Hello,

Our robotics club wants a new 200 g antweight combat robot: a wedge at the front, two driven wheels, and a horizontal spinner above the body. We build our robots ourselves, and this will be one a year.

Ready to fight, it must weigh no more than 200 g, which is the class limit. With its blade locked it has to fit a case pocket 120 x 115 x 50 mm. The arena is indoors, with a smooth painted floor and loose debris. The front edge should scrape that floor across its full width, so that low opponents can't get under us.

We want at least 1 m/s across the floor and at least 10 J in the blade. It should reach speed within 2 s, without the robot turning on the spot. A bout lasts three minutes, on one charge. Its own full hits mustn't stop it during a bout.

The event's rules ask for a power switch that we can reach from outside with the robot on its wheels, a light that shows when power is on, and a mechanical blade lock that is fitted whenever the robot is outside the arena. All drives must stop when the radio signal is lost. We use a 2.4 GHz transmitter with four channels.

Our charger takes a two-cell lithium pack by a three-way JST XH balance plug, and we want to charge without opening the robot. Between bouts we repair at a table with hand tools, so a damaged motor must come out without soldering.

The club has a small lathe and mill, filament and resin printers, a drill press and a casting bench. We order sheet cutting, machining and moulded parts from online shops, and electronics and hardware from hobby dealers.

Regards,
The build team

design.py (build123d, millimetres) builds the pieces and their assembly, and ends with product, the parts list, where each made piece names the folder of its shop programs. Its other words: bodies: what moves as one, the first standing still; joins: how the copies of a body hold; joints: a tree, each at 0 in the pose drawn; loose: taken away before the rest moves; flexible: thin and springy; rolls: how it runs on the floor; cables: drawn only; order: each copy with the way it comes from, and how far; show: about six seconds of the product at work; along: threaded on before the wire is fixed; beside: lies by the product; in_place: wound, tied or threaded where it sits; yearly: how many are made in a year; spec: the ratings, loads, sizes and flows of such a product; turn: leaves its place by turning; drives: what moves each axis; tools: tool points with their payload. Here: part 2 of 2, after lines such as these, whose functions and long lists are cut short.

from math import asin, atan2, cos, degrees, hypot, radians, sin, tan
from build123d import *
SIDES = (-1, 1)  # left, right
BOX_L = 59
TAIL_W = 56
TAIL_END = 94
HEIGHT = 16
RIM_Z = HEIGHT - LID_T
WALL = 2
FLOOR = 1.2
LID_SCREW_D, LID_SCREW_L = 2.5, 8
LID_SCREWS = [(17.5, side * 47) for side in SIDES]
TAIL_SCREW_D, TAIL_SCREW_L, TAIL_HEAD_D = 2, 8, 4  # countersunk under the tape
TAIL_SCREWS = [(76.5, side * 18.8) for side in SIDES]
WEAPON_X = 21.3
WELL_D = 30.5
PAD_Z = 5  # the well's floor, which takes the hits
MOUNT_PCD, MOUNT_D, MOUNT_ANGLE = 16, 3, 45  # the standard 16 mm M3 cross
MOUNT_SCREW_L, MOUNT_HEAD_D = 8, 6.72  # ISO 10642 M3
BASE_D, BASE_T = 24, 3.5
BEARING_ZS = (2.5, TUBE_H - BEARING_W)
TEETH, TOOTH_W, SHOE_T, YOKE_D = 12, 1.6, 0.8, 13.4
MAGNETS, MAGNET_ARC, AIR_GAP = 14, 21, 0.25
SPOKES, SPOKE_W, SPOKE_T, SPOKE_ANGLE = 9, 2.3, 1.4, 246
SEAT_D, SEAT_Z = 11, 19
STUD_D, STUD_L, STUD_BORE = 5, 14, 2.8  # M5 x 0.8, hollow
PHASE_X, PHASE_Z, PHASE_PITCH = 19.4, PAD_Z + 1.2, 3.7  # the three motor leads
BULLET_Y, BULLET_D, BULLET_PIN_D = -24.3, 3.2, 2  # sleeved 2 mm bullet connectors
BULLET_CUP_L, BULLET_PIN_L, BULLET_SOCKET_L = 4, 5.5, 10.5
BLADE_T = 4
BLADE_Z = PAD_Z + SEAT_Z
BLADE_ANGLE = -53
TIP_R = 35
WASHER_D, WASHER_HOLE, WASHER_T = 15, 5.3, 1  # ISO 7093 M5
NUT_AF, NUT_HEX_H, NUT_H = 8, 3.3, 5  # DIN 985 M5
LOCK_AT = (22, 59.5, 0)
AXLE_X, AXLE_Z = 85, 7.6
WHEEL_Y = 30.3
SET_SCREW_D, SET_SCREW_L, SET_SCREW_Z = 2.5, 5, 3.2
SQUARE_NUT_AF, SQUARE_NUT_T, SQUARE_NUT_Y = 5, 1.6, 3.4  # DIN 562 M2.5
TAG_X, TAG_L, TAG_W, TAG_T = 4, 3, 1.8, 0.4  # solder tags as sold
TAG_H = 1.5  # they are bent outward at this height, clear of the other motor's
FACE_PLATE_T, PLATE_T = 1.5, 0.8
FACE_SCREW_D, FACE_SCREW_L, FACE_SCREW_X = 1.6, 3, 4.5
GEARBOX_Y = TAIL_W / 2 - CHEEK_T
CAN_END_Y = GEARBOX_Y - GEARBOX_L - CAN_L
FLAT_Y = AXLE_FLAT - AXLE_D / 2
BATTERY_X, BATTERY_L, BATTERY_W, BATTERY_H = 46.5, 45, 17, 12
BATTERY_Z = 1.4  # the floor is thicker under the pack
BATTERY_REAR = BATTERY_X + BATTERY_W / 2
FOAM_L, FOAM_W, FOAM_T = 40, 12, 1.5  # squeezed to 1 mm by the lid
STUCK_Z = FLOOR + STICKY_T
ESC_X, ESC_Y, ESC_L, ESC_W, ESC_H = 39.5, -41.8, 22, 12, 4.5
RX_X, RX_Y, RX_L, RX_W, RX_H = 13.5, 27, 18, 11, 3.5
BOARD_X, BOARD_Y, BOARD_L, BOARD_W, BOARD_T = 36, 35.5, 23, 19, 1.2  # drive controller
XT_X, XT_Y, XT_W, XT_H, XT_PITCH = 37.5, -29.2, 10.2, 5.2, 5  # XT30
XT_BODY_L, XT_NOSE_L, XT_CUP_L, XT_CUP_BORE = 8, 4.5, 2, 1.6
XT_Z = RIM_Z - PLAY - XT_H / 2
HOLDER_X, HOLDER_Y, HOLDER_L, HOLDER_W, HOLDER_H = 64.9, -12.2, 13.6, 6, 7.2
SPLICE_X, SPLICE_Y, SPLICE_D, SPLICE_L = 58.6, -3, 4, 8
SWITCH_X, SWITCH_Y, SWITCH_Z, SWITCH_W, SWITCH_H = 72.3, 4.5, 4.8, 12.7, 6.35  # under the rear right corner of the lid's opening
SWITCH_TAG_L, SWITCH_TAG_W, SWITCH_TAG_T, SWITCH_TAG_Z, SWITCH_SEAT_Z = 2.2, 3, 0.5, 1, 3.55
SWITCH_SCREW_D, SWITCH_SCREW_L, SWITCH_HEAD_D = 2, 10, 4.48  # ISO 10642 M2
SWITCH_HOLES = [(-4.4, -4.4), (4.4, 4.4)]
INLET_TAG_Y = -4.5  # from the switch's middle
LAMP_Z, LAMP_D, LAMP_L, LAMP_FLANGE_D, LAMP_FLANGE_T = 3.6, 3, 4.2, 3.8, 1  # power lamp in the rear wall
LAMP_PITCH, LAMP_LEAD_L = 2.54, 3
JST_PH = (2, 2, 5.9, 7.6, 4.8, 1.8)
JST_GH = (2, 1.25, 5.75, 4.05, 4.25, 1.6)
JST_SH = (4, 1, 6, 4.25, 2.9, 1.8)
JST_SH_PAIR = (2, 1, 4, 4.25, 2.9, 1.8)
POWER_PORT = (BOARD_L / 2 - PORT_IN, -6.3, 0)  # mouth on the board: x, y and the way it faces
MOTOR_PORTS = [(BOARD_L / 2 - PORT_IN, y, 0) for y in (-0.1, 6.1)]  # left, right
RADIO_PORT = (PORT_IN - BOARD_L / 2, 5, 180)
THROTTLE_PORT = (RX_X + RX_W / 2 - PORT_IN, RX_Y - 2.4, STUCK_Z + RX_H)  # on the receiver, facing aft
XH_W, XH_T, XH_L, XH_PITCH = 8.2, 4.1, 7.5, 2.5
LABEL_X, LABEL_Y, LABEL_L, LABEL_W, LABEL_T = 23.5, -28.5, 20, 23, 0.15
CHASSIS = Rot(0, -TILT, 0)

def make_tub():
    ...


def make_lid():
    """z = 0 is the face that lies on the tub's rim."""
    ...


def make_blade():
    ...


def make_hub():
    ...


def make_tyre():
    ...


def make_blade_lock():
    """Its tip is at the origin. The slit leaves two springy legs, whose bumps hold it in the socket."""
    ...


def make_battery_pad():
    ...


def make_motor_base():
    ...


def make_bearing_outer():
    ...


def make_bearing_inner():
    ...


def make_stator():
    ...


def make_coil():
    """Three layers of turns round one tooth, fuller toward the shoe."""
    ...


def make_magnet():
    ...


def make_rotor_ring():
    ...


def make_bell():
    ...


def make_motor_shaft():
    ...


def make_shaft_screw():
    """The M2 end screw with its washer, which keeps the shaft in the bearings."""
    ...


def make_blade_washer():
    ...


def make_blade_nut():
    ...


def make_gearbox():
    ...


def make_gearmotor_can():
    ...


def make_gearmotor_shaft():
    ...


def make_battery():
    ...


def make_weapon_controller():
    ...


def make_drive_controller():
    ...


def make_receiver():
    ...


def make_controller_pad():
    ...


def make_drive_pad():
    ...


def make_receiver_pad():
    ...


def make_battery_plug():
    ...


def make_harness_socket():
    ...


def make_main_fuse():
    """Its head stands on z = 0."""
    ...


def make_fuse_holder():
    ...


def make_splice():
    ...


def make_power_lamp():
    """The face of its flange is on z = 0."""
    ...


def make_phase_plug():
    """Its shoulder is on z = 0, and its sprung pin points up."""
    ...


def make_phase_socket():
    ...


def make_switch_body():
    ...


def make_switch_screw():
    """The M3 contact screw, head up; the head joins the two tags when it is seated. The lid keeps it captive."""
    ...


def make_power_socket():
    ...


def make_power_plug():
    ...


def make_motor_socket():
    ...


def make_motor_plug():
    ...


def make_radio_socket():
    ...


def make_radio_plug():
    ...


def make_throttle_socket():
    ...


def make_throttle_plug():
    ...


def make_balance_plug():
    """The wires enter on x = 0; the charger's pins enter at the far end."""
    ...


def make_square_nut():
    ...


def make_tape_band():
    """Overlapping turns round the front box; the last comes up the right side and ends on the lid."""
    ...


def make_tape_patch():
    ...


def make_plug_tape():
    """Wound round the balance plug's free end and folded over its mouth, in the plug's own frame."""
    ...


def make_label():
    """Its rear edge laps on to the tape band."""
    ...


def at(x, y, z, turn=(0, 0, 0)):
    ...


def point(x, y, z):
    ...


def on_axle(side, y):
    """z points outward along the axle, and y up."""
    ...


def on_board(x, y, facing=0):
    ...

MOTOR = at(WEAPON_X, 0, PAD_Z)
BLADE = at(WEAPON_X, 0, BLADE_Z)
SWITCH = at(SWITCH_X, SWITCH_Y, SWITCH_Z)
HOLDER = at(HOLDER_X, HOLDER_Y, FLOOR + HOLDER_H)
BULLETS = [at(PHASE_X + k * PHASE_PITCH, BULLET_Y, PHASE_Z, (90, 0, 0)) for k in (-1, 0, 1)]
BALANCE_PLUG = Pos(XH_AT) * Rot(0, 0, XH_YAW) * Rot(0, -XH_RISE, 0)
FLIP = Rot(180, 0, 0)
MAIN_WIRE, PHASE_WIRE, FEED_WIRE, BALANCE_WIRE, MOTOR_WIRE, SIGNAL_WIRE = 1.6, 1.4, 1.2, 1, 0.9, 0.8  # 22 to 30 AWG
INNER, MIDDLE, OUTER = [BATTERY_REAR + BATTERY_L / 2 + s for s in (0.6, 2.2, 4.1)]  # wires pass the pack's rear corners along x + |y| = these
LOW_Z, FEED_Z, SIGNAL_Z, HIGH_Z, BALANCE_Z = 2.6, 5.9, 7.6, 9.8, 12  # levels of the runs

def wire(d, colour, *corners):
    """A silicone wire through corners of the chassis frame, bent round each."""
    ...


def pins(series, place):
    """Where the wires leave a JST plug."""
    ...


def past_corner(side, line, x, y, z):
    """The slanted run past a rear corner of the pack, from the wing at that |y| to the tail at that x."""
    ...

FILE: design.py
def harness():
    plus_y, minus_y = XT_Y - XT_PITCH / 2, XT_Y + XT_PITCH / 2
    cup_in, cup_out = XT_X - XT_BODY_L - XT_CUP_L, XT_X + XT_BODY_L + XT_CUP_L
    tag_y, tag_z = SWITCH_Y + SWITCH_W / 2 + SWITCH_TAG_L / 2, SWITCH_Z + SWITCH_TAG_Z
    esc_front, esc_rear, esc_z = ESC_X - ESC_L / 2, ESC_X + ESC_L / 2, STUCK_Z + ESC_H / 2
    splice_in, splice_out, splice_z = SPLICE_Y - SPLICE_L / 2, SPLICE_Y + SPLICE_L / 2, FLOOR + SPLICE_D / 2
    holder_in, holder_out, holder_z = HOLDER_Y - HOLDER_L / 2, HOLDER_Y + HOLDER_L / 2, FLOOR + HOLDER_H / 2
    pack_front, pack_y, wall_x = BATTERY_X - BATTERY_W / 2, 5.1 - BATTERY_L / 2, BOX_L - WALL - 1.3
    wires = []

    # The pack's leads leave its left end and loop forward to the XT30 pair, which lifts out on them and on the loom's leads
    for colour, y, z, x in (("black", minus_y, 8, cup_in - 5), ("red", plus_y, 11, cup_in - 9)):
        wires.append(wire(MAIN_WIRE, colour, (pack_front, pack_y, z), (x, pack_y, z), (x, y, XT_Z), (cup_in, y, XT_Z)))

    # Plus: XT30, fuse, switch, weapon controller. Minus: XT30, splice, weapon controller
    y = 1.6 - TAIL_W / 2 + WALL
    wires.append(wire(MAIN_WIRE, "red", (cup_out, plus_y, XT_Z), (OUTER + plus_y, plus_y, XT_Z), (OUTER + y, y, HIGH_Z), (HOLDER_X, y, holder_z), (HOLDER_X, holder_in, holder_z)))
    wires.append(wire(MAIN_WIRE, "red", (HOLDER_X, holder_out, holder_z), (HOLDER_X, SWITCH_Y + INLET_TAG_Y - 1.2, tag_z - SWITCH_TAG_T - MAIN_WIRE / 2)))
    lane, y = SPLICE_X + 1.9, ESC_Y - 3.5
    wires.append(wire(MAIN_WIRE, "red", (SWITCH_X - 1, tag_y, tag_z + MAIN_WIRE / 2), (lane, tag_y, FEED_Z), (lane, lane - OUTER + 0.8, FEED_Z), (wall_x, wall_x - OUTER + 0.8, FEED_Z), (wall_x, y, FEED_Z), (esc_rear, y, esc_z)))
    wires.append(wire(MAIN_WIRE, "black", (cup_out, minus_y, XT_Z), (MIDDLE - 0.5 + minus_y, minus_y, XT_Z), (SPLICE_X, SPLICE_X - MIDDLE + 0.5, HIGH_Z), (SPLICE_X, splice_in - 2, splice_z + 0.8), (SPLICE_X, splice_in, splice_z + 0.8)))
    y = ESC_Y + 3.5
    wires.append(wire(MAIN_WIRE, "black", (SPLICE_X, splice_in, splice_z - 0.8), (SPLICE_X, SPLICE_X - MIDDLE - 0.5, LOW_Z), (wall_x, wall_x - MIDDLE - 0.5, LOW_Z), (wall_x, y, LOW_Z), (esc_rear, y, esc_z - 0.8)))

    # Three phases: under the rotor ring and through the slot to the bullets, then on to the controller
    for k in (-1, 0, 1):
        x, y = PHASE_X + k * PHASE_PITCH, ESC_Y + 0.2 + 1.6 * k
        wires.append(wire(PHASE_WIRE, "black", (WEAPON_X + 1.6 * k, -8.5, PHASE_Z), (x, -WELL_D / 2, PHASE_Z), (x, BULLET_Y + BULLET_CUP_L, PHASE_Z)))
        wires.append(wire(PHASE_WIRE, "black", (x, BULLET_Y - BULLET_SOCKET_L, PHASE_Z), (x, y, PHASE_Z), (esc_front, y, esc_z)))

    # Supply of the drive controller
    minus, plus = pins(JST_PH, on_board(*POWER_PORT))
    wires.append(wire(FEED_WIRE, "black", minus, *past_corner(1, MIDDLE, SPLICE_X, minus.Y, minus.Z), (SPLICE_X, splice_out + 3, splice_z + 0.8), (SPLICE_X, splice_out, splice_z + 0.8)))
    y = tag_y + (SWITCH_TAG_L + FEED_WIRE) / 2
    wires.append(wire(FEED_WIRE, "red", plus, *past_corner(1, OUTER, OUTER - y, plus.Y, plus.Z), (SWITCH_X, y, tag_z)))

    # Power lamp: along the floor, under the switch and between the gearmotors
    lamp_x, z = TAIL_END - WALL - LAMP_FLANGE_T - LAMP_LEAD_L, FLOOR + SIGNAL_WIRE / 2
    for side, colour, start in ((-1, "black", [(SPLICE_X, splice_out, splice_z - 0.8), (SPLICE_X, SWITCH_Y - 0.5, z)]),
                                (1, "red", [(SWITCH_X, tag_y, tag_z - SWITCH_TAG_T - SIGNAL_WIRE / 2), (SWITCH_X, SWITCH_Y + 0.5, z)])):
        y = side * LAMP_PITCH / 2
        wires.append(wire(SIGNAL_WIRE, colour, *start, (SWITCH_X + 4.5 + side / 2, start[-1][1], z), (AXLE_X - 3.5, y, z), (lamp_x - 2, y, LAMP_Z), (lamp_x, y, LAMP_Z)))

    # Gearmotors: over the supply, round the switch, and down to the tags between the two cans
    for side, port, line in zip(SIDES, MOTOR_PORTS, (MIDDLE, OUTER)):
        lane, y, tags_y = BATTERY_REAR - 2 + 1.1 * side, tag_y + 2.5 + 0.6 * side, side * (CAN_END_Y - TAG_H + 0.3)
        for k, (pin, colour) in enumerate(zip(pins(JST_GH, on_board(*port)), ("red", "black"))):
            z, top, x = HIGH_Z + 1.2 * k, BALANCE_Z + 0.4 + 1.2 * k, AXLE_X - TAG_X - 1.7 - 1.5 * k + 0.6 * side
            run = [pin, (lane + 1.1 * k, pin.Y, pin.Z + 1 + 1.2 * k), (lane + 1.1 * k, line - lane - 1.1 * k, z), (line - y, y, z), (x, y, top), (x, tags_y, top)]
            if k:
                run += [(AXLE_X + TAG_X, tags_y, top)]
            wires.append(wire(MOTOR_WIRE, colour, *run, (AXLE_X + (2 * k - 1) * TAG_X, tags_y, AXLE_Z + 0.9)))

    # Receiver: 5 V, ground and two channels to the drive controller; the third channel and ground to the weapon controller
    for k, (pin, colour) in enumerate(zip(pins(JST_SH, on_board(*RADIO_PORT)), ("black", "red", "yellow", "white"))):
        x = RX_X - 3.5 + k
        wires.append(wire(SIGNAL_WIRE, colour, pin, (x, pin.Y, pin.Z), (x, RX_Y + RX_L / 2, STUCK_Z + RX_H / 2)))
    for k, (pin, colour) in enumerate(zip(pins(JST_SH_PAIR, Pos(THROTTLE_PORT)), ("white", "black"))):
        lane, turn, z = BATTERY_REAR + 1.2, esc_rear + 2.7, SIGNAL_Z + 0.9 * k
        wires.append(wire(SIGNAL_WIRE, colour, pin, *past_corner(1, INNER, lane, pin.Y, z), *reversed(past_corner(-1, INNER, lane, INNER - turn, z)), (turn, ESC_Y - k, z - 1), (esc_rear, ESC_Y - k, esc_z + 1.2)))

    # Balance lead: a loose zigzag on top of the loom, which is its slack
    for k, colour in enumerate(("red", "blue", "black")):
        start, bend = [(BALANCE_PLUG * Pos(-s, (1 - k) * XH_PITCH, 0)).position for s in (0, 1.6)]
        fore, aft, across, out = BATTERY_REAR + 3.2 + 1.1 * k, SWITCH_X - 2 + 1.1 * k, HOLDER_Y + 1.1 * k, pack_y - 1.2 - 1.1 * k
        wires.append(wire(BALANCE_WIRE, colour, start, bend, (fore, bend.Y, BALANCE_Z), (fore, across, BALANCE_Z), (aft, across, BALANCE_Z), (aft, out, BALANCE_Z), (BATTERY_REAR, out, BALANCE_Z - 0.5)))
    return wires


# Standard screws; a pan head bears on the work at z = 0, and the others have their top there


def screw(d, length, head, recess, pointed=False):
    """head: (r, z) points from the shank outward and up. recess: ("cross" or "hex", size, depth)."""
    top = head[-1][1]
    tip = [(0.1 * d, -length), (d / 2, 0.8 * d - length)] if pointed else [(0.38 * d, -length), (d / 2, 0.12 * d - length)]
    kind, size, depth = recess
    with BuildPart() as part:
        with BuildSketch(Plane.XZ):
            Polygon((0, -length), *tip, *head, (0, top), align=None)
        revolve(axis=Axis.Z)
        with BuildSketch(Plane.XY.offset(top)):
            if kind == "hex":
                RegularPolygon(size / 2, 6, major_radius=False)
            else:
                Rectangle(size, size / 4.5)
                Rectangle(size / 4.5, size)
        extrude(amount=-depth, mode=Mode.SUBTRACT)
    return part.part


def pan_screw(d, length, head_d, head_h, pointed=False):
    r = head_d / 2
    head = [(d / 2, 0), (r, 0), (r, 0.5 * head_h), (0.92 * r, 0.73 * head_h), (0.78 * r, 0.9 * head_h), (0.6 * r, head_h)]
    return screw(d, length, head, ("cross", 0.55 * head_d, 0.6 * head_h), pointed)


def make_lid_screw():
    return pan_screw(LID_SCREW_D, LID_SCREW_L, 4.8, 2.07, pointed=True)


def make_face_screw():
    return pan_screw(FACE_SCREW_D, FACE_SCREW_L, 3.2, 1.3)


def make_switch_fixing():
    return screw(SWITCH_SCREW_D, SWITCH_SCREW_L, [(SWITCH_SCREW_D / 2, (SWITCH_SCREW_D - SWITCH_HEAD_D) / 2), (SWITCH_HEAD_D / 2, 0)], ("hex", 1.3, 0.8))


def make_tail_screw():
    return screw(TAIL_SCREW_D, TAIL_SCREW_L, [(TAIL_SCREW_D / 2, (TAIL_SCREW_D - TAIL_HEAD_D) / 2), (TAIL_HEAD_D / 2, 0)], ("cross", 2, 0.8), pointed=True)


def make_mount_screw():
    return screw(MOUNT_D, MOUNT_SCREW_L, [(MOUNT_D / 2, (MOUNT_D - MOUNT_HEAD_D) / 2), (MOUNT_HEAD_D / 2, 0)], ("hex", 2, 1.2))


def make_set_screw():
    return screw(SET_SCREW_D, SET_SCREW_L, [(SET_SCREW_D / 2, 0)], ("hex", 1.3, 1.9))


if __name__ == "__main__":
    hub, tyre, square_nut, set_screw = make_hub(), make_tyre(), make_square_nut(), make_set_screw()
    gearbox, can, axle, face_screw = make_gearbox(), make_gearmotor_can(), make_gearmotor_shaft(), make_face_screw()
    coil, magnet, outer_ring, inner_ring = make_coil(), make_magnet(), make_bearing_outer(), make_bearing_inner()
    lid_screw, tail_screw, mount_screw = make_lid_screw(), make_tail_screw(), make_mount_screw()
    switch_fixing = make_switch_fixing()
    motor_socket, motor_plug, phase_socket, phase_plug = make_motor_socket(), make_motor_plug(), make_phase_socket(), make_phase_plug()
    assembly = Compound(children=[
        at(0, 0, 0) * make_tub(),  # Tub-1
        at(0, 0, RIM_Z) * make_lid(),  # Lid-1
        *[at(x, y, HEIGHT, (0, 0, 20)) * lid_screw for x, y in LID_SCREWS],  # Lid screw
        *[at(x, y, HEIGHT) * tail_screw for x, y in TAIL_SCREWS],  # Tail screw
        at(0, 0, 0) * make_tape_band(),  # Tape band-1
        at(0, 0, HEIGHT) * make_tape_patch(),  # Tape patch-1
        at(LABEL_X, LABEL_Y, HEIGHT) * make_label(),  # Label-1
        MOTOR * make_motor_base(),  # Weapon motor base-1
        MOTOR * make_stator(),  # Weapon motor stator-1
        *[MOTOR * Rot(0, 0, k * 360 / TEETH) * coil for k in range(TEETH)],  # Weapon motor coil
        *[MOTOR * Pos(0, 0, z) * outer_ring for z in BEARING_ZS],  # Bearing outer ring
        *[MOTOR * Pos(0, 0, z) * inner_ring for z in BEARING_ZS],  # Bearing inner ring
        MOTOR * make_motor_shaft(),  # Weapon motor shaft-1
        MOTOR * make_shaft_screw(),  # Weapon motor retainer-1
        MOTOR * Rot(0, 0, SPOKE_ANGLE) * make_bell(),  # Weapon motor bell-1
        MOTOR * make_rotor_ring(),  # Weapon motor rotor ring-1
        *[MOTOR * Rot(0, 0, k * 360 / MAGNETS) * magnet for k in range(MAGNETS)],  # Weapon motor magnet
        *[at(WEAPON_X, 0, 0) * place * FLIP * mount_screw for place in PolarLocations(MOUNT_PCD / 2, 4, MOUNT_ANGLE)],  # Mount screw
        BLADE * Rot(0, 0, BLADE_ANGLE) * make_blade(),  # Blade-1
        BLADE * Pos(0, 0, BLADE_T) * make_blade_washer(),  # Blade washer-1
        BLADE * Pos(0, 0, BLADE_T + WASHER_T) * make_blade_nut(),  # Blade nut-1
        Pos(LOCK_AT) * make_blade_lock(),  # Blade lock-1
        *[on_axle(side, GEARBOX_Y) * gearbox for side in SIDES],  # Gearbox
        *[on_axle(side, GEARBOX_Y) * can for side in SIDES],  # Drive motor
        *[on_axle(side, GEARBOX_Y) * axle for side in SIDES],  # Drive shaft
        *[on_axle(side, TAIL_W / 2) * Pos(k * FACE_SCREW_X, 0) * face_screw for side in SIDES for k in SIDES],  # Face screw
        *[on_axle(side, WHEEL_Y) * hub for side in SIDES],  # Hub
        *[on_axle(side, WHEEL_Y) * tyre for side in SIDES],  # Tyre
        *[on_axle(side, WHEEL_Y) * Location((0, SQUARE_NUT_Y, SET_SCREW_Z), (-90, 0, 0)) * square_nut for side in SIDES],  # Square nut
        *[on_axle(side, WHEEL_Y) * Location((0, FLAT_Y + SET_SCREW_L, SET_SCREW_Z), (-90, 0, 0)) * set_screw for side in SIDES],  # Set screw
        at(BATTERY_X, 0, BATTERY_Z) * make_battery(),  # Battery-1
        at(BATTERY_X, 0, RIM_Z - FOAM_T) * make_battery_pad(),  # Battery pad-1
        CHASSIS * BALANCE_PLUG * make_balance_plug(),  # Balance plug-1
        CHASSIS * BALANCE_PLUG * make_plug_tape(),  # Plug tape-1
        at(XT_X, XT_Y, XT_Z, (0, 0, 90)) * Rot(-90, 0, 0) * make_battery_plug(),  # Battery plug-1
        at(XT_X, XT_Y, XT_Z, (0, 0, 90)) * Rot(90, 0, 0) * make_harness_socket(),  # Harness socket-1
        HOLDER * make_fuse_holder(),  # Fuse holder-1
        HOLDER * make_main_fuse(),  # Main fuse-1
        at(SPLICE_X, SPLICE_Y, FLOOR + SPLICE_D / 2, (90, 0, 0)) * make_splice(),  # Splice-1
        at(TAIL_END - WALL, 0, LAMP_Z, (0, 90, 0)) * make_power_lamp(),  # Power lamp-1
        SWITCH * make_switch_body(),  # Switch body-1
        SWITCH * make_switch_screw(),  # Switch contact screw-1
        *[SWITCH * Pos(x, y, -SWITCH_Z) * FLIP * switch_fixing for x, y in SWITCH_HOLES],  # Switch fixing
        at(ESC_X, ESC_Y, FLOOR) * make_controller_pad(),  # Controller pad-1
        at(ESC_X, ESC_Y, STUCK_Z) * make_weapon_controller(),  # Weapon controller-1
        *[place * phase_plug for place in BULLETS],  # Phase plug
        *[place * phase_socket for place in BULLETS],  # Phase socket
        at(RX_X, RX_Y, FLOOR) * make_receiver_pad(),  # Receiver pad-1
        at(RX_X, RX_Y, STUCK_Z) * make_receiver(),  # Receiver-1
        at(*THROTTLE_PORT) * make_throttle_socket(),  # Throttle socket-1
        at(*THROTTLE_PORT) * make_throttle_plug(),  # Throttle plug-1
        at(BOARD_X, BOARD_Y, FLOOR) * make_drive_pad(),  # Drive pad-1
        at(BOARD_X, BOARD_Y, STUCK_Z) * make_drive_controller(),  # Drive controller-1
        CHASSIS * on_board(*POWER_PORT) * make_power_socket(),  # Power socket-1
        CHASSIS * on_board(*POWER_PORT) * make_power_plug(),  # Power plug-1
        *[CHASSIS * on_board(*port) * motor_socket for port in MOTOR_PORTS],  # Motor socket
        *[CHASSIS * on_board(*port) * motor_plug for port in MOTOR_PORTS],  # Motor plug
        CHASSIS * on_board(*RADIO_PORT) * make_radio_socket(),  # Radio socket-1
        CHASSIS * on_board(*RADIO_PORT) * make_radio_plug(),  # Radio plug-1
    ])


def copies(name, count):
    return [f"{name}-{k + 1}" for k in range(count)]


def thread(male, d, pitch, start, end):
    return {"male": male, "d": d, "pitch": pitch, "from": list(start), "to": list(end)}


def put(names, way, travel):
    return {"put": names, "from": point(*way), "travel": travel}


OUTRUNNER = "drone outrunner motor 2207, 1960 KV, hollow M5 shaft"
GEARMOTOR = "micro metal gear motor N20, 50:1, 6 V, 600 rpm, 0.8 A stall on two cells"
POWER_SWITCH = "mini screw power switch, 40 A"
DRIVE_CONTROLLER = "dual brushed speed controller module, 2S, 2 x 2 A, 4 A peak, sold programmed with mixing and failsafe, 5 V 1 A outlet, JST sockets"
RECEIVER = "2.4 GHz receiver module, 4 channels, 5 V, chip aerial, failsafe, JST SH socket and lead, sleeved"
RED, ABOVE, BELOW = "#c8202f plastic", (0, 0, 1), (0, 0, -1)
STATOR_PARTS = ["Weapon motor base-1", "Weapon motor stator-1", *copies("Weapon motor coil", TEETH), *copies("Bearing outer ring", 2)]
ROTOR_PARTS = ["Weapon motor shaft-1", "Weapon motor retainer-1", "Weapon motor bell-1", "Weapon motor rotor ring-1", *copies("Weapon motor magnet", MAGNETS), *copies("Bearing inner ring", 2)]
WHEELS = [("left wheel", 1, -1), ("right wheel", 2, 1)]  # joint, copy, side

product = {
    "name": "Antweight spinner",
    "yearly": 1,
    "pieces": {
        "Tub": {"folder": "tub", "material": "ABS", "finish": RED},
        "Lid": {"folder": "lid", "material": "ABS", "finish": RED},
        "Blade": {"folder": "blade", "material": "wear steel 450 HB", "finish": "#74716e steel"},
        "Hub": {"folder": "hub", "material": "ABS", "finish": "#2a2b2c plastic"},
        "Tyre": {"folder": "tyre", "material": "silicone", "finish": "#ff4530 rubber"},
        "Blade lock": {"folder": "blade_lock", "material": "ABS", "finish": RED},
        "Battery pad": {"folder": "battery_pad", "material": "foam", "finish": "dark grey foam"},
        "Weapon motor base": {"bought": OUTRUNNER, "material": "aluminium 7075", "finish": "black anodised", "grams": 4.6,
                              "threads": [thread(False, MOUNT_D, 0.5, p.position, p.position + (0, 0, BASE_T)) for p in PolarLocations(MOUNT_PCD / 2, 4, MOUNT_ANGLE)]},
        "Weapon motor stator": {"bought": OUTRUNNER, "material": "silicon steel", "finish": "blackened steel", "grams": 7},
        "Weapon motor coil": {"bought": OUTRUNNER, "material": "copper", "finish": "#96938a steel", "grams": 0.4},
        "Bearing outer ring": {"bought": OUTRUNNER, "material": "steel", "finish": "steel", "grams": 0.7},
        "Bearing inner ring": {"bought": OUTRUNNER, "material": "steel", "finish": "steel", "grams": 0.3},
        "Weapon motor shaft": {"bought": OUTRUNNER, "material": "titanium alloy Ti-6Al-4V", "finish": "steel", "grams": 1.5,
                               "threads": [thread(True, STUD_D, 0.8, (0, 0, SEAT_Z + BLADE_T - 1), (0, 0, SEAT_Z + STUD_L))]},
        "Weapon motor retainer": {"bought": OUTRUNNER, "material": "steel", "finish": "blackened steel", "grams": 0.3},
        "Weapon motor bell": {"bought": OUTRUNNER, "material": "aluminium 7075", "finish": "aluminium", "grams": 1.6},
        "Weapon motor rotor ring": {"bought": OUTRUNNER, "material": "steel", "finish": "#242226 paint", "grams": 5.5},
        "Weapon motor magnet": {"bought": OUTRUNNER, "material": "neodymium", "finish": "nickel", "grams": 0.35},
        "Gearbox": {"bought": GEARMOTOR, "material": "brass", "finish": "brass", "grams": 3.2,
                    "threads": [thread(False, FACE_SCREW_D, 0.35, (k * FACE_SCREW_X, 0, 0), (k * FACE_SCREW_X, 0, -FACE_PLATE_T)) for k in SIDES]},
        "Drive motor": {"bought": GEARMOTOR, "material": "steel", "finish": "zinc steel", "grams": 5.3},
        "Drive shaft": {"bought": GEARMOTOR, "material": "steel", "finish": "steel", "grams": 1.2},
        "Battery": {"bought": "2S lithium polymer pack, 7.4 V, 300 mAh, 75 C, with balance lead", "material": "lithium polymer", "finish": "#39406e plastic", "grams": 16},
        "Balance plug": {"bought": "JST XH plug, 3 ways", "material": "PA6", "finish": "white plastic", "grams": 0.3},
        "Battery plug": {"bought": "XT30 female connector, 15 A, 30 A peak", "material": "PA6", "finish": "yellow plastic", "grams": 0.8},
        "Harness socket": {"bought": "XT30 male connector, 15 A, 30 A peak", "material": "PA6", "finish": "yellow plastic", "grams": 0.7},
        "Main fuse": {"bought": "low-profile mini blade fuse, 20 A, 58 V", "material": "PA6", "finish": "yellow plastic", "grams": 0.4},
        "Fuse holder": {"bought": "in-line holder for a low-profile mini blade fuse, 30 A", "material": "PA6", "finish": "black plastic", "grams": 1},
        "Splice": {"bought": "heat-shrink solder butt connector, 4 x 8, 25 A", "material": "tinned copper", "finish": "black plastic", "grams": 0.2},
        "Power lamp": {"bought": "green LED lamp, 3 mm, with built-in resistor, 5 to 12 V, 6 mA", "material": "epoxy", "finish": "#3fd25a plastic", "grams": 0.1},
        "Phase plug": {"bought": "bullet plug, 2 mm, 25 A, sleeved", "material": "brass", "finish": "black plastic", "grams": 0.25},
        "Phase socket": {"bought": "bullet socket, 2 mm, 25 A, sleeved", "material": "brass", "finish": "black plastic", "grams": 0.3},
        "Switch body": {"bought": POWER_SWITCH, "material": "PA6", "finish": "black plastic", "grams": 1.7,
                        "threads": [thread(False, 3, 0.5, (0, 0, 0), (0, 0, SWITCH_SEAT_Z)), *[thread(False, SWITCH_SCREW_D, 0.4, (x, y, 0), (x, y, SWITCH_H)) for x, y in SWITCH_HOLES]]},
        "Switch contact screw": {"bought": POWER_SWITCH, "material": "brass", "finish": "brass", "grams": 0.5, "threads": [thread(True, 3, 0.5, (0, 0, 0), (0, 0, SWITCH_SEAT_Z))]},
        "Weapon controller": {"bought": "brushless speed controller module, 2S to 4S, 20 A current limit, 1 s soft start, stall protection, delayed low-voltage cut-off, sleeved", "material": "FR4", "finish": "black plastic", "grams": 3.5},
        "Drive controller": {"bought": DRIVE_CONTROLLER, "material": "FR4", "finish": "green plastic", "grams": 3},
        "Receiver": {"bought": RECEIVER, "material": "FR4", "finish": "blue plastic", "grams": 1.2},
        "Controller pad": {"bought": "double-sided foam tape, 1 mm", "material": "foam", "finish": "white foam", "grams": 0.05},
        "Drive pad": {"bought": "double-sided foam tape, 1 mm, 17 wide", "material": "foam", "finish": "white foam", "grams": 0.1},
        "Receiver pad": {"bought": "double-sided foam tape, 1 mm thick", "material": "foam", "finish": "white foam", "grams": 0.05},
        "Power socket": {"bought": DRIVE_CONTROLLER, "material": "PA6", "finish": "white plastic", "grams": 0.2},
        "Power plug": {"bought": "JST PH plug PHR-2, 2 A", "material": "PA6", "finish": "white plastic", "grams": 0.1},
        "Motor socket": {"bought": DRIVE_CONTROLLER, "material": "PA6", "finish": "beige plastic", "grams": 0.1},
        "Motor plug": {"bought": "JST GH plug GHR-02V-S, 1 A", "material": "PA6", "finish": "white plastic", "grams": 0.05},
        "Radio socket": {"bought": DRIVE_CONTROLLER, "material": "PA6", "finish": "beige plastic", "grams": 0.1},
        "Radio plug": {"bought": "JST SH plug SHR-04V-S, 1 A", "material": "PA6", "finish": "white plastic", "grams": 0.05},
        "Throttle socket": {"bought": RECEIVER, "material": "PA6", "finish": "beige plastic", "grams": 0.1},
        "Throttle plug": {"bought": "JST SH plug SHR-02V-S, 1 A", "material": "PA6", "finish": "white plastic", "grams": 0.05},
        "Tape band": {"bought": "self-adhesive PVC insulating tape, 19 mm, wound", "material": "PVC", "finish": "#33383c plastic", "grams": 2, "flexible": True},
        "Tape patch": {"bought": "self-adhesive PVC insulating tape, 19 mm", "material": "PVC", "finish": "#33383c plastic", "grams": 0.4, "flexible": True},
        "Plug tape": {"bought": "self-adhesive PVC insulating tape, 19 mm, cut to half its width, wound", "material": "PVC", "finish": "#33383c plastic", "grams": 0.05, "flexible": True},
        "Label": {"bought": "self-adhesive paper label, 20 x 23", "material": "paper", "finish": "white paint", "grams": 0.05, "flexible": True},
        "Blade washer": {"bought": "large or penny washer ISO7093 M5, 15 x 1, zinc steel", "material": "mild steel", "finish": "zinc steel", "grams": 1.21},
        "Blade nut": {"bought": "nylon-insert lock nut DIN 985 M5", "material": "steel", "finish": "zinc steel", "grams": 1.2, "threads": [thread(False, STUD_D, 0.8, (0, 0, 0), (0, 0, NUT_H - 0.4))]},
        "Square nut": {"bought": "square nut DIN 562 M2.5", "material": "steel", "finish": "zinc steel", "grams": 0.25, "threads": [thread(False, SET_SCREW_D, 0.45, (0, 0, 0), (0, 0, SQUARE_NUT_T))]},
        "Set screw": {"bought": f"ISO4026 M{SET_SCREW_D}x{SET_SCREW_L}"},
        "Lid screw": {"bought": f"TAPPING {LID_SCREW_D}x{LID_SCREW_L}", "finish": "blackened steel"},
        "Tail screw": {"bought": f"WOOD {TAIL_SCREW_D}x{TAIL_SCREW_L}", "finish": "blackened steel"},
        "Mount screw": {"bought": f"ISO10642 M{MOUNT_D}x{MOUNT_SCREW_L}"},
        "Face screw": {"bought": f"ISO7045 M{FACE_SCREW_D}x{FACE_SCREW_L}"},
        "Switch fixing": {"bought": f"ISO10642 M{SWITCH_SCREW_D}x{SWITCH_SCREW_L}"},
    },
    "bodies": {
        "chassis": ["Tub-1"],
        "spinner": [*ROTOR_PARTS, "Blade-1", "Blade washer-1", "Blade nut-1"],
        **{name: [f"{piece}-{n}" for piece in ("Drive shaft", "Hub", "Tyre", "Square nut", "Set screw")] for name, n, side in WHEELS},
        "contact screw": ["Switch contact screw-1"],
        "lock": ["Blade lock-1"],
    },
    "joins": [
        ["Tyre-1", "Hub-1", "press"], ["Tyre-2", "Hub-2", "press"],
        # Tapes and pads are self-adhesive and peel off; the lid then comes off by its four screws
        ["Tape band-1", "Lid-1", "glue"], ["Tape band-1", "Tub-1", "glue"], ["Tape patch-1", "Lid-1", "glue"], ["Label-1", "Lid-1", "glue"],
        ["Battery pad-1", "Lid-1", "glue"], ["Plug tape-1", "Balance plug-1", "glue"],
        ["Controller pad-1", "Tub-1", "glue"], ["Weapon controller-1", "Controller pad-1", "glue"],
        ["Drive pad-1", "Tub-1", "glue"], ["Drive controller-1", "Drive pad-1", "glue"],
        ["Receiver pad-1", "Tub-1", "glue"], ["Receiver-1", "Receiver pad-1", "glue"],
        ["Power lamp-1", "Tub-1", "glue"],  # a dab of hot glue, which peels off
        # The plugs and the fuse hold by their sprung contacts and latches, and pull out by hand
        ["Battery plug-1", "Harness socket-1", "press"], ["Main fuse-1", "Fuse holder-1", "press"],
        *[[f"{kind} plug-{n}", f"{kind} socket-{n}", "press"] for kind, count in (("Power", 1), ("Motor", 2), ("Radio", 1), ("Throttle", 1), ("Phase", 3)) for n in range(1, count + 1)],
    ],
    "joints": [
        {"name": "blade", "type": "hinge", "on": "chassis", "moves": "spinner", "at": point(WEAPON_X, 0, PAD_Z), "axis": point(*ABOVE)},
        *[{"name": name, "type": "hinge", "on": "chassis", "moves": name, "at": point(AXLE_X, side * GEARBOX_Y, AXLE_Z), "axis": [0, -1, 0]} for name, n, side in WHEELS],
        {"name": "power switch", "type": "screw", "on": "chassis", "moves": "contact screw", "at": point(SWITCH_X, SWITCH_Y, SWITCH_Z), "axis": point(*ABOVE), "pitch": 0.5, "range": [0, 720]},
        {"name": "lock", "type": "turn-slide", "on": "chassis", "moves": "lock", "at": list(LOCK_AT), "axis": [0, 0, 1], "range": {"slide": [0, 60], "turn": [0, 10]}, "loose": True},
    ],
    # Blade: 9.55 / 1960 KV is 0.0049 N m per ampere, at 10 A and 20 A; 14,500 rpm on 7.4 V stores 15 J. It turns the way that tightens its nut.
    #   The soft start takes 1 s from rest, and runs again after each hit: 0.02 N m and 4 A, where tyres and wedge hold 0.045 N m. Only a jam draws 20 A.
    # Wheels: with the transmitter's end points at 80%, or 6 V, 600 rpm or 1.2 m/s; stalled, 0.5 A x 0.0019 N m/A x 50 x 0.7. The tyres slip at 0.009 N m.
    "drives": [
        {"joint": "blade", "by": ["Weapon motor stator-1", "Weapon motor rotor ring-1"], "rated": 0.048, "peak": 0.097, "speed": 87000},
        *[{"joint": name, "by": [f"Gearbox-{n}", f"Drive shaft-{n}"], "rated": 0.009, "peak": 0.033, "speed": 3600} for name, n, side in WHEELS],
    ],
    "tools": [{"on": "Blade-1", "at": point(WEAPON_X + TIP_R * cos(radians(BLADE_ANGLE)), TIP_R * sin(radians(BLADE_ANGLE)), BLADE_Z + BLADE_T / 2), "payload_kg": 0}],
    "rolls": {"along": [-1, 0, 0], "wheels": [[name, f"Tyre-{n}"] for name, n, side in WHEELS]},
    "beside": ["Blade lock-1"],
    # Battery rail, 7.4 V: pack, XT30 pair, then the 20 A fuse and the screw switch in the plus lead; the minus leads meet in the splice.
    #   It carries 5.6 A at spin-up with both wheels stalled, and stays at 6.8 V (0.11 ohm in pack and loom); a jam draws 22 A until the stall protection acts.
    #   The switch is the stop: it cuts all three drives and the lamp. A 2 mm hex key works it from above, through the lid's opening, with the robot on its wheels.
    #   The blade lock goes in before the switch is closed, and comes out last, in the arena.
    #   Weapon controller, 20 A, on 22 AWG; three phases through bullets to the outrunner. No sensor and no brake.
    #   The pack has no protection board: the weapon controller stops after 2 s under 6.4 V. The drive has no cut-off, and works down to 5 V.
    #   Drive controller, 2 x 2 A, on 26 AWG to its PH socket; it feeds each 0.8 A gearmotor through a GH socket.
    #   Power lamp, 6 mA, from the switch to the splice.
    # 5 V rail, 0.05 A: the drive controller's regulator feeds the receiver through its SH socket.
    #   Receiver channels 1 and 2 go to the drive controller, channel 3 through the throttle plug to the weapon controller; all stop when the signal is lost.
    # Balance lead: the three cell taps go to the XH plug in the lid; it pulls out by 30 mm for the charger.
    "cables": harness(),
    # Mount, face, switch and set screws go in with a threadlocker that is safe for plastics.
    # The loom is soldered on the bench, and goes in and comes out as one. Its lamp and plugs are seated afterward, on their leads.
    # The gearmotors' tags are bent outward before their leads are soldered on; left straight, those of the two motors would meet.
    "order": [
        {"put": ["Tub-1"]},
        put(["Controller pad-1", "Drive pad-1"], ABOVE, 20),
        {"put": ["Receiver pad-1"], "path": [point(0, 4.5, 3), point(6, 0, 0), point(0, 0, 15)]},
        {"put": ["Receiver-1", "Throttle socket-1"], "path": [point(1, 5.5, 1), point(5.5, 0, 0), point(0, 0, 15)]},
        put(["Drive controller-1", "Power socket-1", *copies("Motor socket", 2), "Radio socket-1"], ABOVE, 20),
        {"put": ["Radio plug-1"], "path": [point(-3.5, 0, 0), point(0, 0, 15)]},
        put(["Switch body-1", "Switch contact screw-1", "Fuse holder-1", "Splice-1", "Weapon controller-1", "Harness socket-1"], ABOVE, 20),
        put(copies("Switch fixing", 2), BELOW, 14),
        {"put": ["Power lamp-1"], "path": [point(-LAMP_L - 0.5, 0, 0), point(0, 0, 15)]},
        {"put": ["Throttle plug-1"], "path": [point(3.5, 0, 0), point(0, 0, 15)]},
        {"put": ["Power plug-1"], "path": [point(6, 0, 0), point(0, 0, 15)]},
        *[put([f"Gearbox-{n}", f"Drive motor-{n}", f"Drive shaft-{n}"], ABOVE, 20) for name, n, side in WHEELS],
        *[put([f"Face screw-{2 * n - 1}", f"Face screw-{2 * n}"], (0, side, 0), 10) for name, n, side in WHEELS],
        {"put": copies("Motor plug", 2), "path": [point(3.5, 0, 0), point(0, 0, 15)]},
        *[{"group": f"phase {n}", "steps": [{"put": [f"Phase plug-{n}"]}, put([f"Phase socket-{n}"], (0, -1, 0), 8)]} for n in (1, 2, 3)],  # mated above the tub
        put(STATOR_PARTS + ROTOR_PARTS + [f"@phase {n}" for n in (1, 2, 3)], ABOVE, 20),  # the leads go down the open slot, the bullets outside the guard wall
        put(copies("Mount screw", 4), BELOW, 12),
        put(["Main fuse-1"], ABOVE, 12),
        put(["Battery-1"], ABOVE, 20),  # no wire lies over the pack, its leads or its plugs
        {"put": ["Battery plug-1"], "path": [point(-XT_NOSE_L - 0.5, 0, 0), point(0, 0, 10)]},
        put(["Balance plug-1"], ABOVE, 10),
        {"group": "lid", "steps": [{"put": ["Lid-1"]}, put(["Battery pad-1"], BELOW, 8)]},
        put(["@lid"], ABOVE, 30),
        put(copies("Lid screw", 2) + copies("Tail screw", 2), ABOVE, 12),
        {"put": ["Tape band-1"], "in_place": "wound"},
        put(["Tape patch-1", "Label-1"], ABOVE, 10),
        {"put": ["Plug tape-1"], "in_place": "wound"},  # off for the charger, and renewed before each bout
        *[step for name, n, side in WHEELS for step in (
            {"group": name, "steps": [{"put": [f"Hub-{n}"]}, put([f"Square nut-{n}"], (0, -side, 0), 8)]},
            put([f"@{name}"], (0, side, 0), 12),
            put([f"Set screw-{n}"], ABOVE, 18),
            put([f"Tyre-{n}"], (0, side, 0), 22))],
        put(["Blade-1"], ABOVE, 18),  # last on and first off, with the switch open
        put(["Blade washer-1"], ABOVE, 14),
        put(["Blade nut-1"], ABOVE, 12),
        put(["Blade lock-1"], ABOVE, 10),
    ],
    "show": [
        {"move": {"blade": 720}, "seconds": 1.5},
        {"move": {"blade": 3240, "roll": 120}, "seconds": 2.5, "steady": True},
        {"move": {"blade": 5040, "roll": 0}, "seconds": 2, "steady": True},
    ],
    "spec": {
        "grams": 195,  # an estimate, ready to fight and without the lock; the class limit is 200 g
        "volts": 7.4,
        "run_hours": 0.05,  # a bout of three minutes
        # A full hit is 0.6 N s in about a millisecond; what the rotor's own mass doesn't take reaches the shaft
        "loads": [{"on": "Weapon motor shaft-1", "newtons": 450, "way": [0, 1, 0], "at": point(WEAPON_X, 0, BLADE_Z + BLADE_T / 2)}],
    },
}
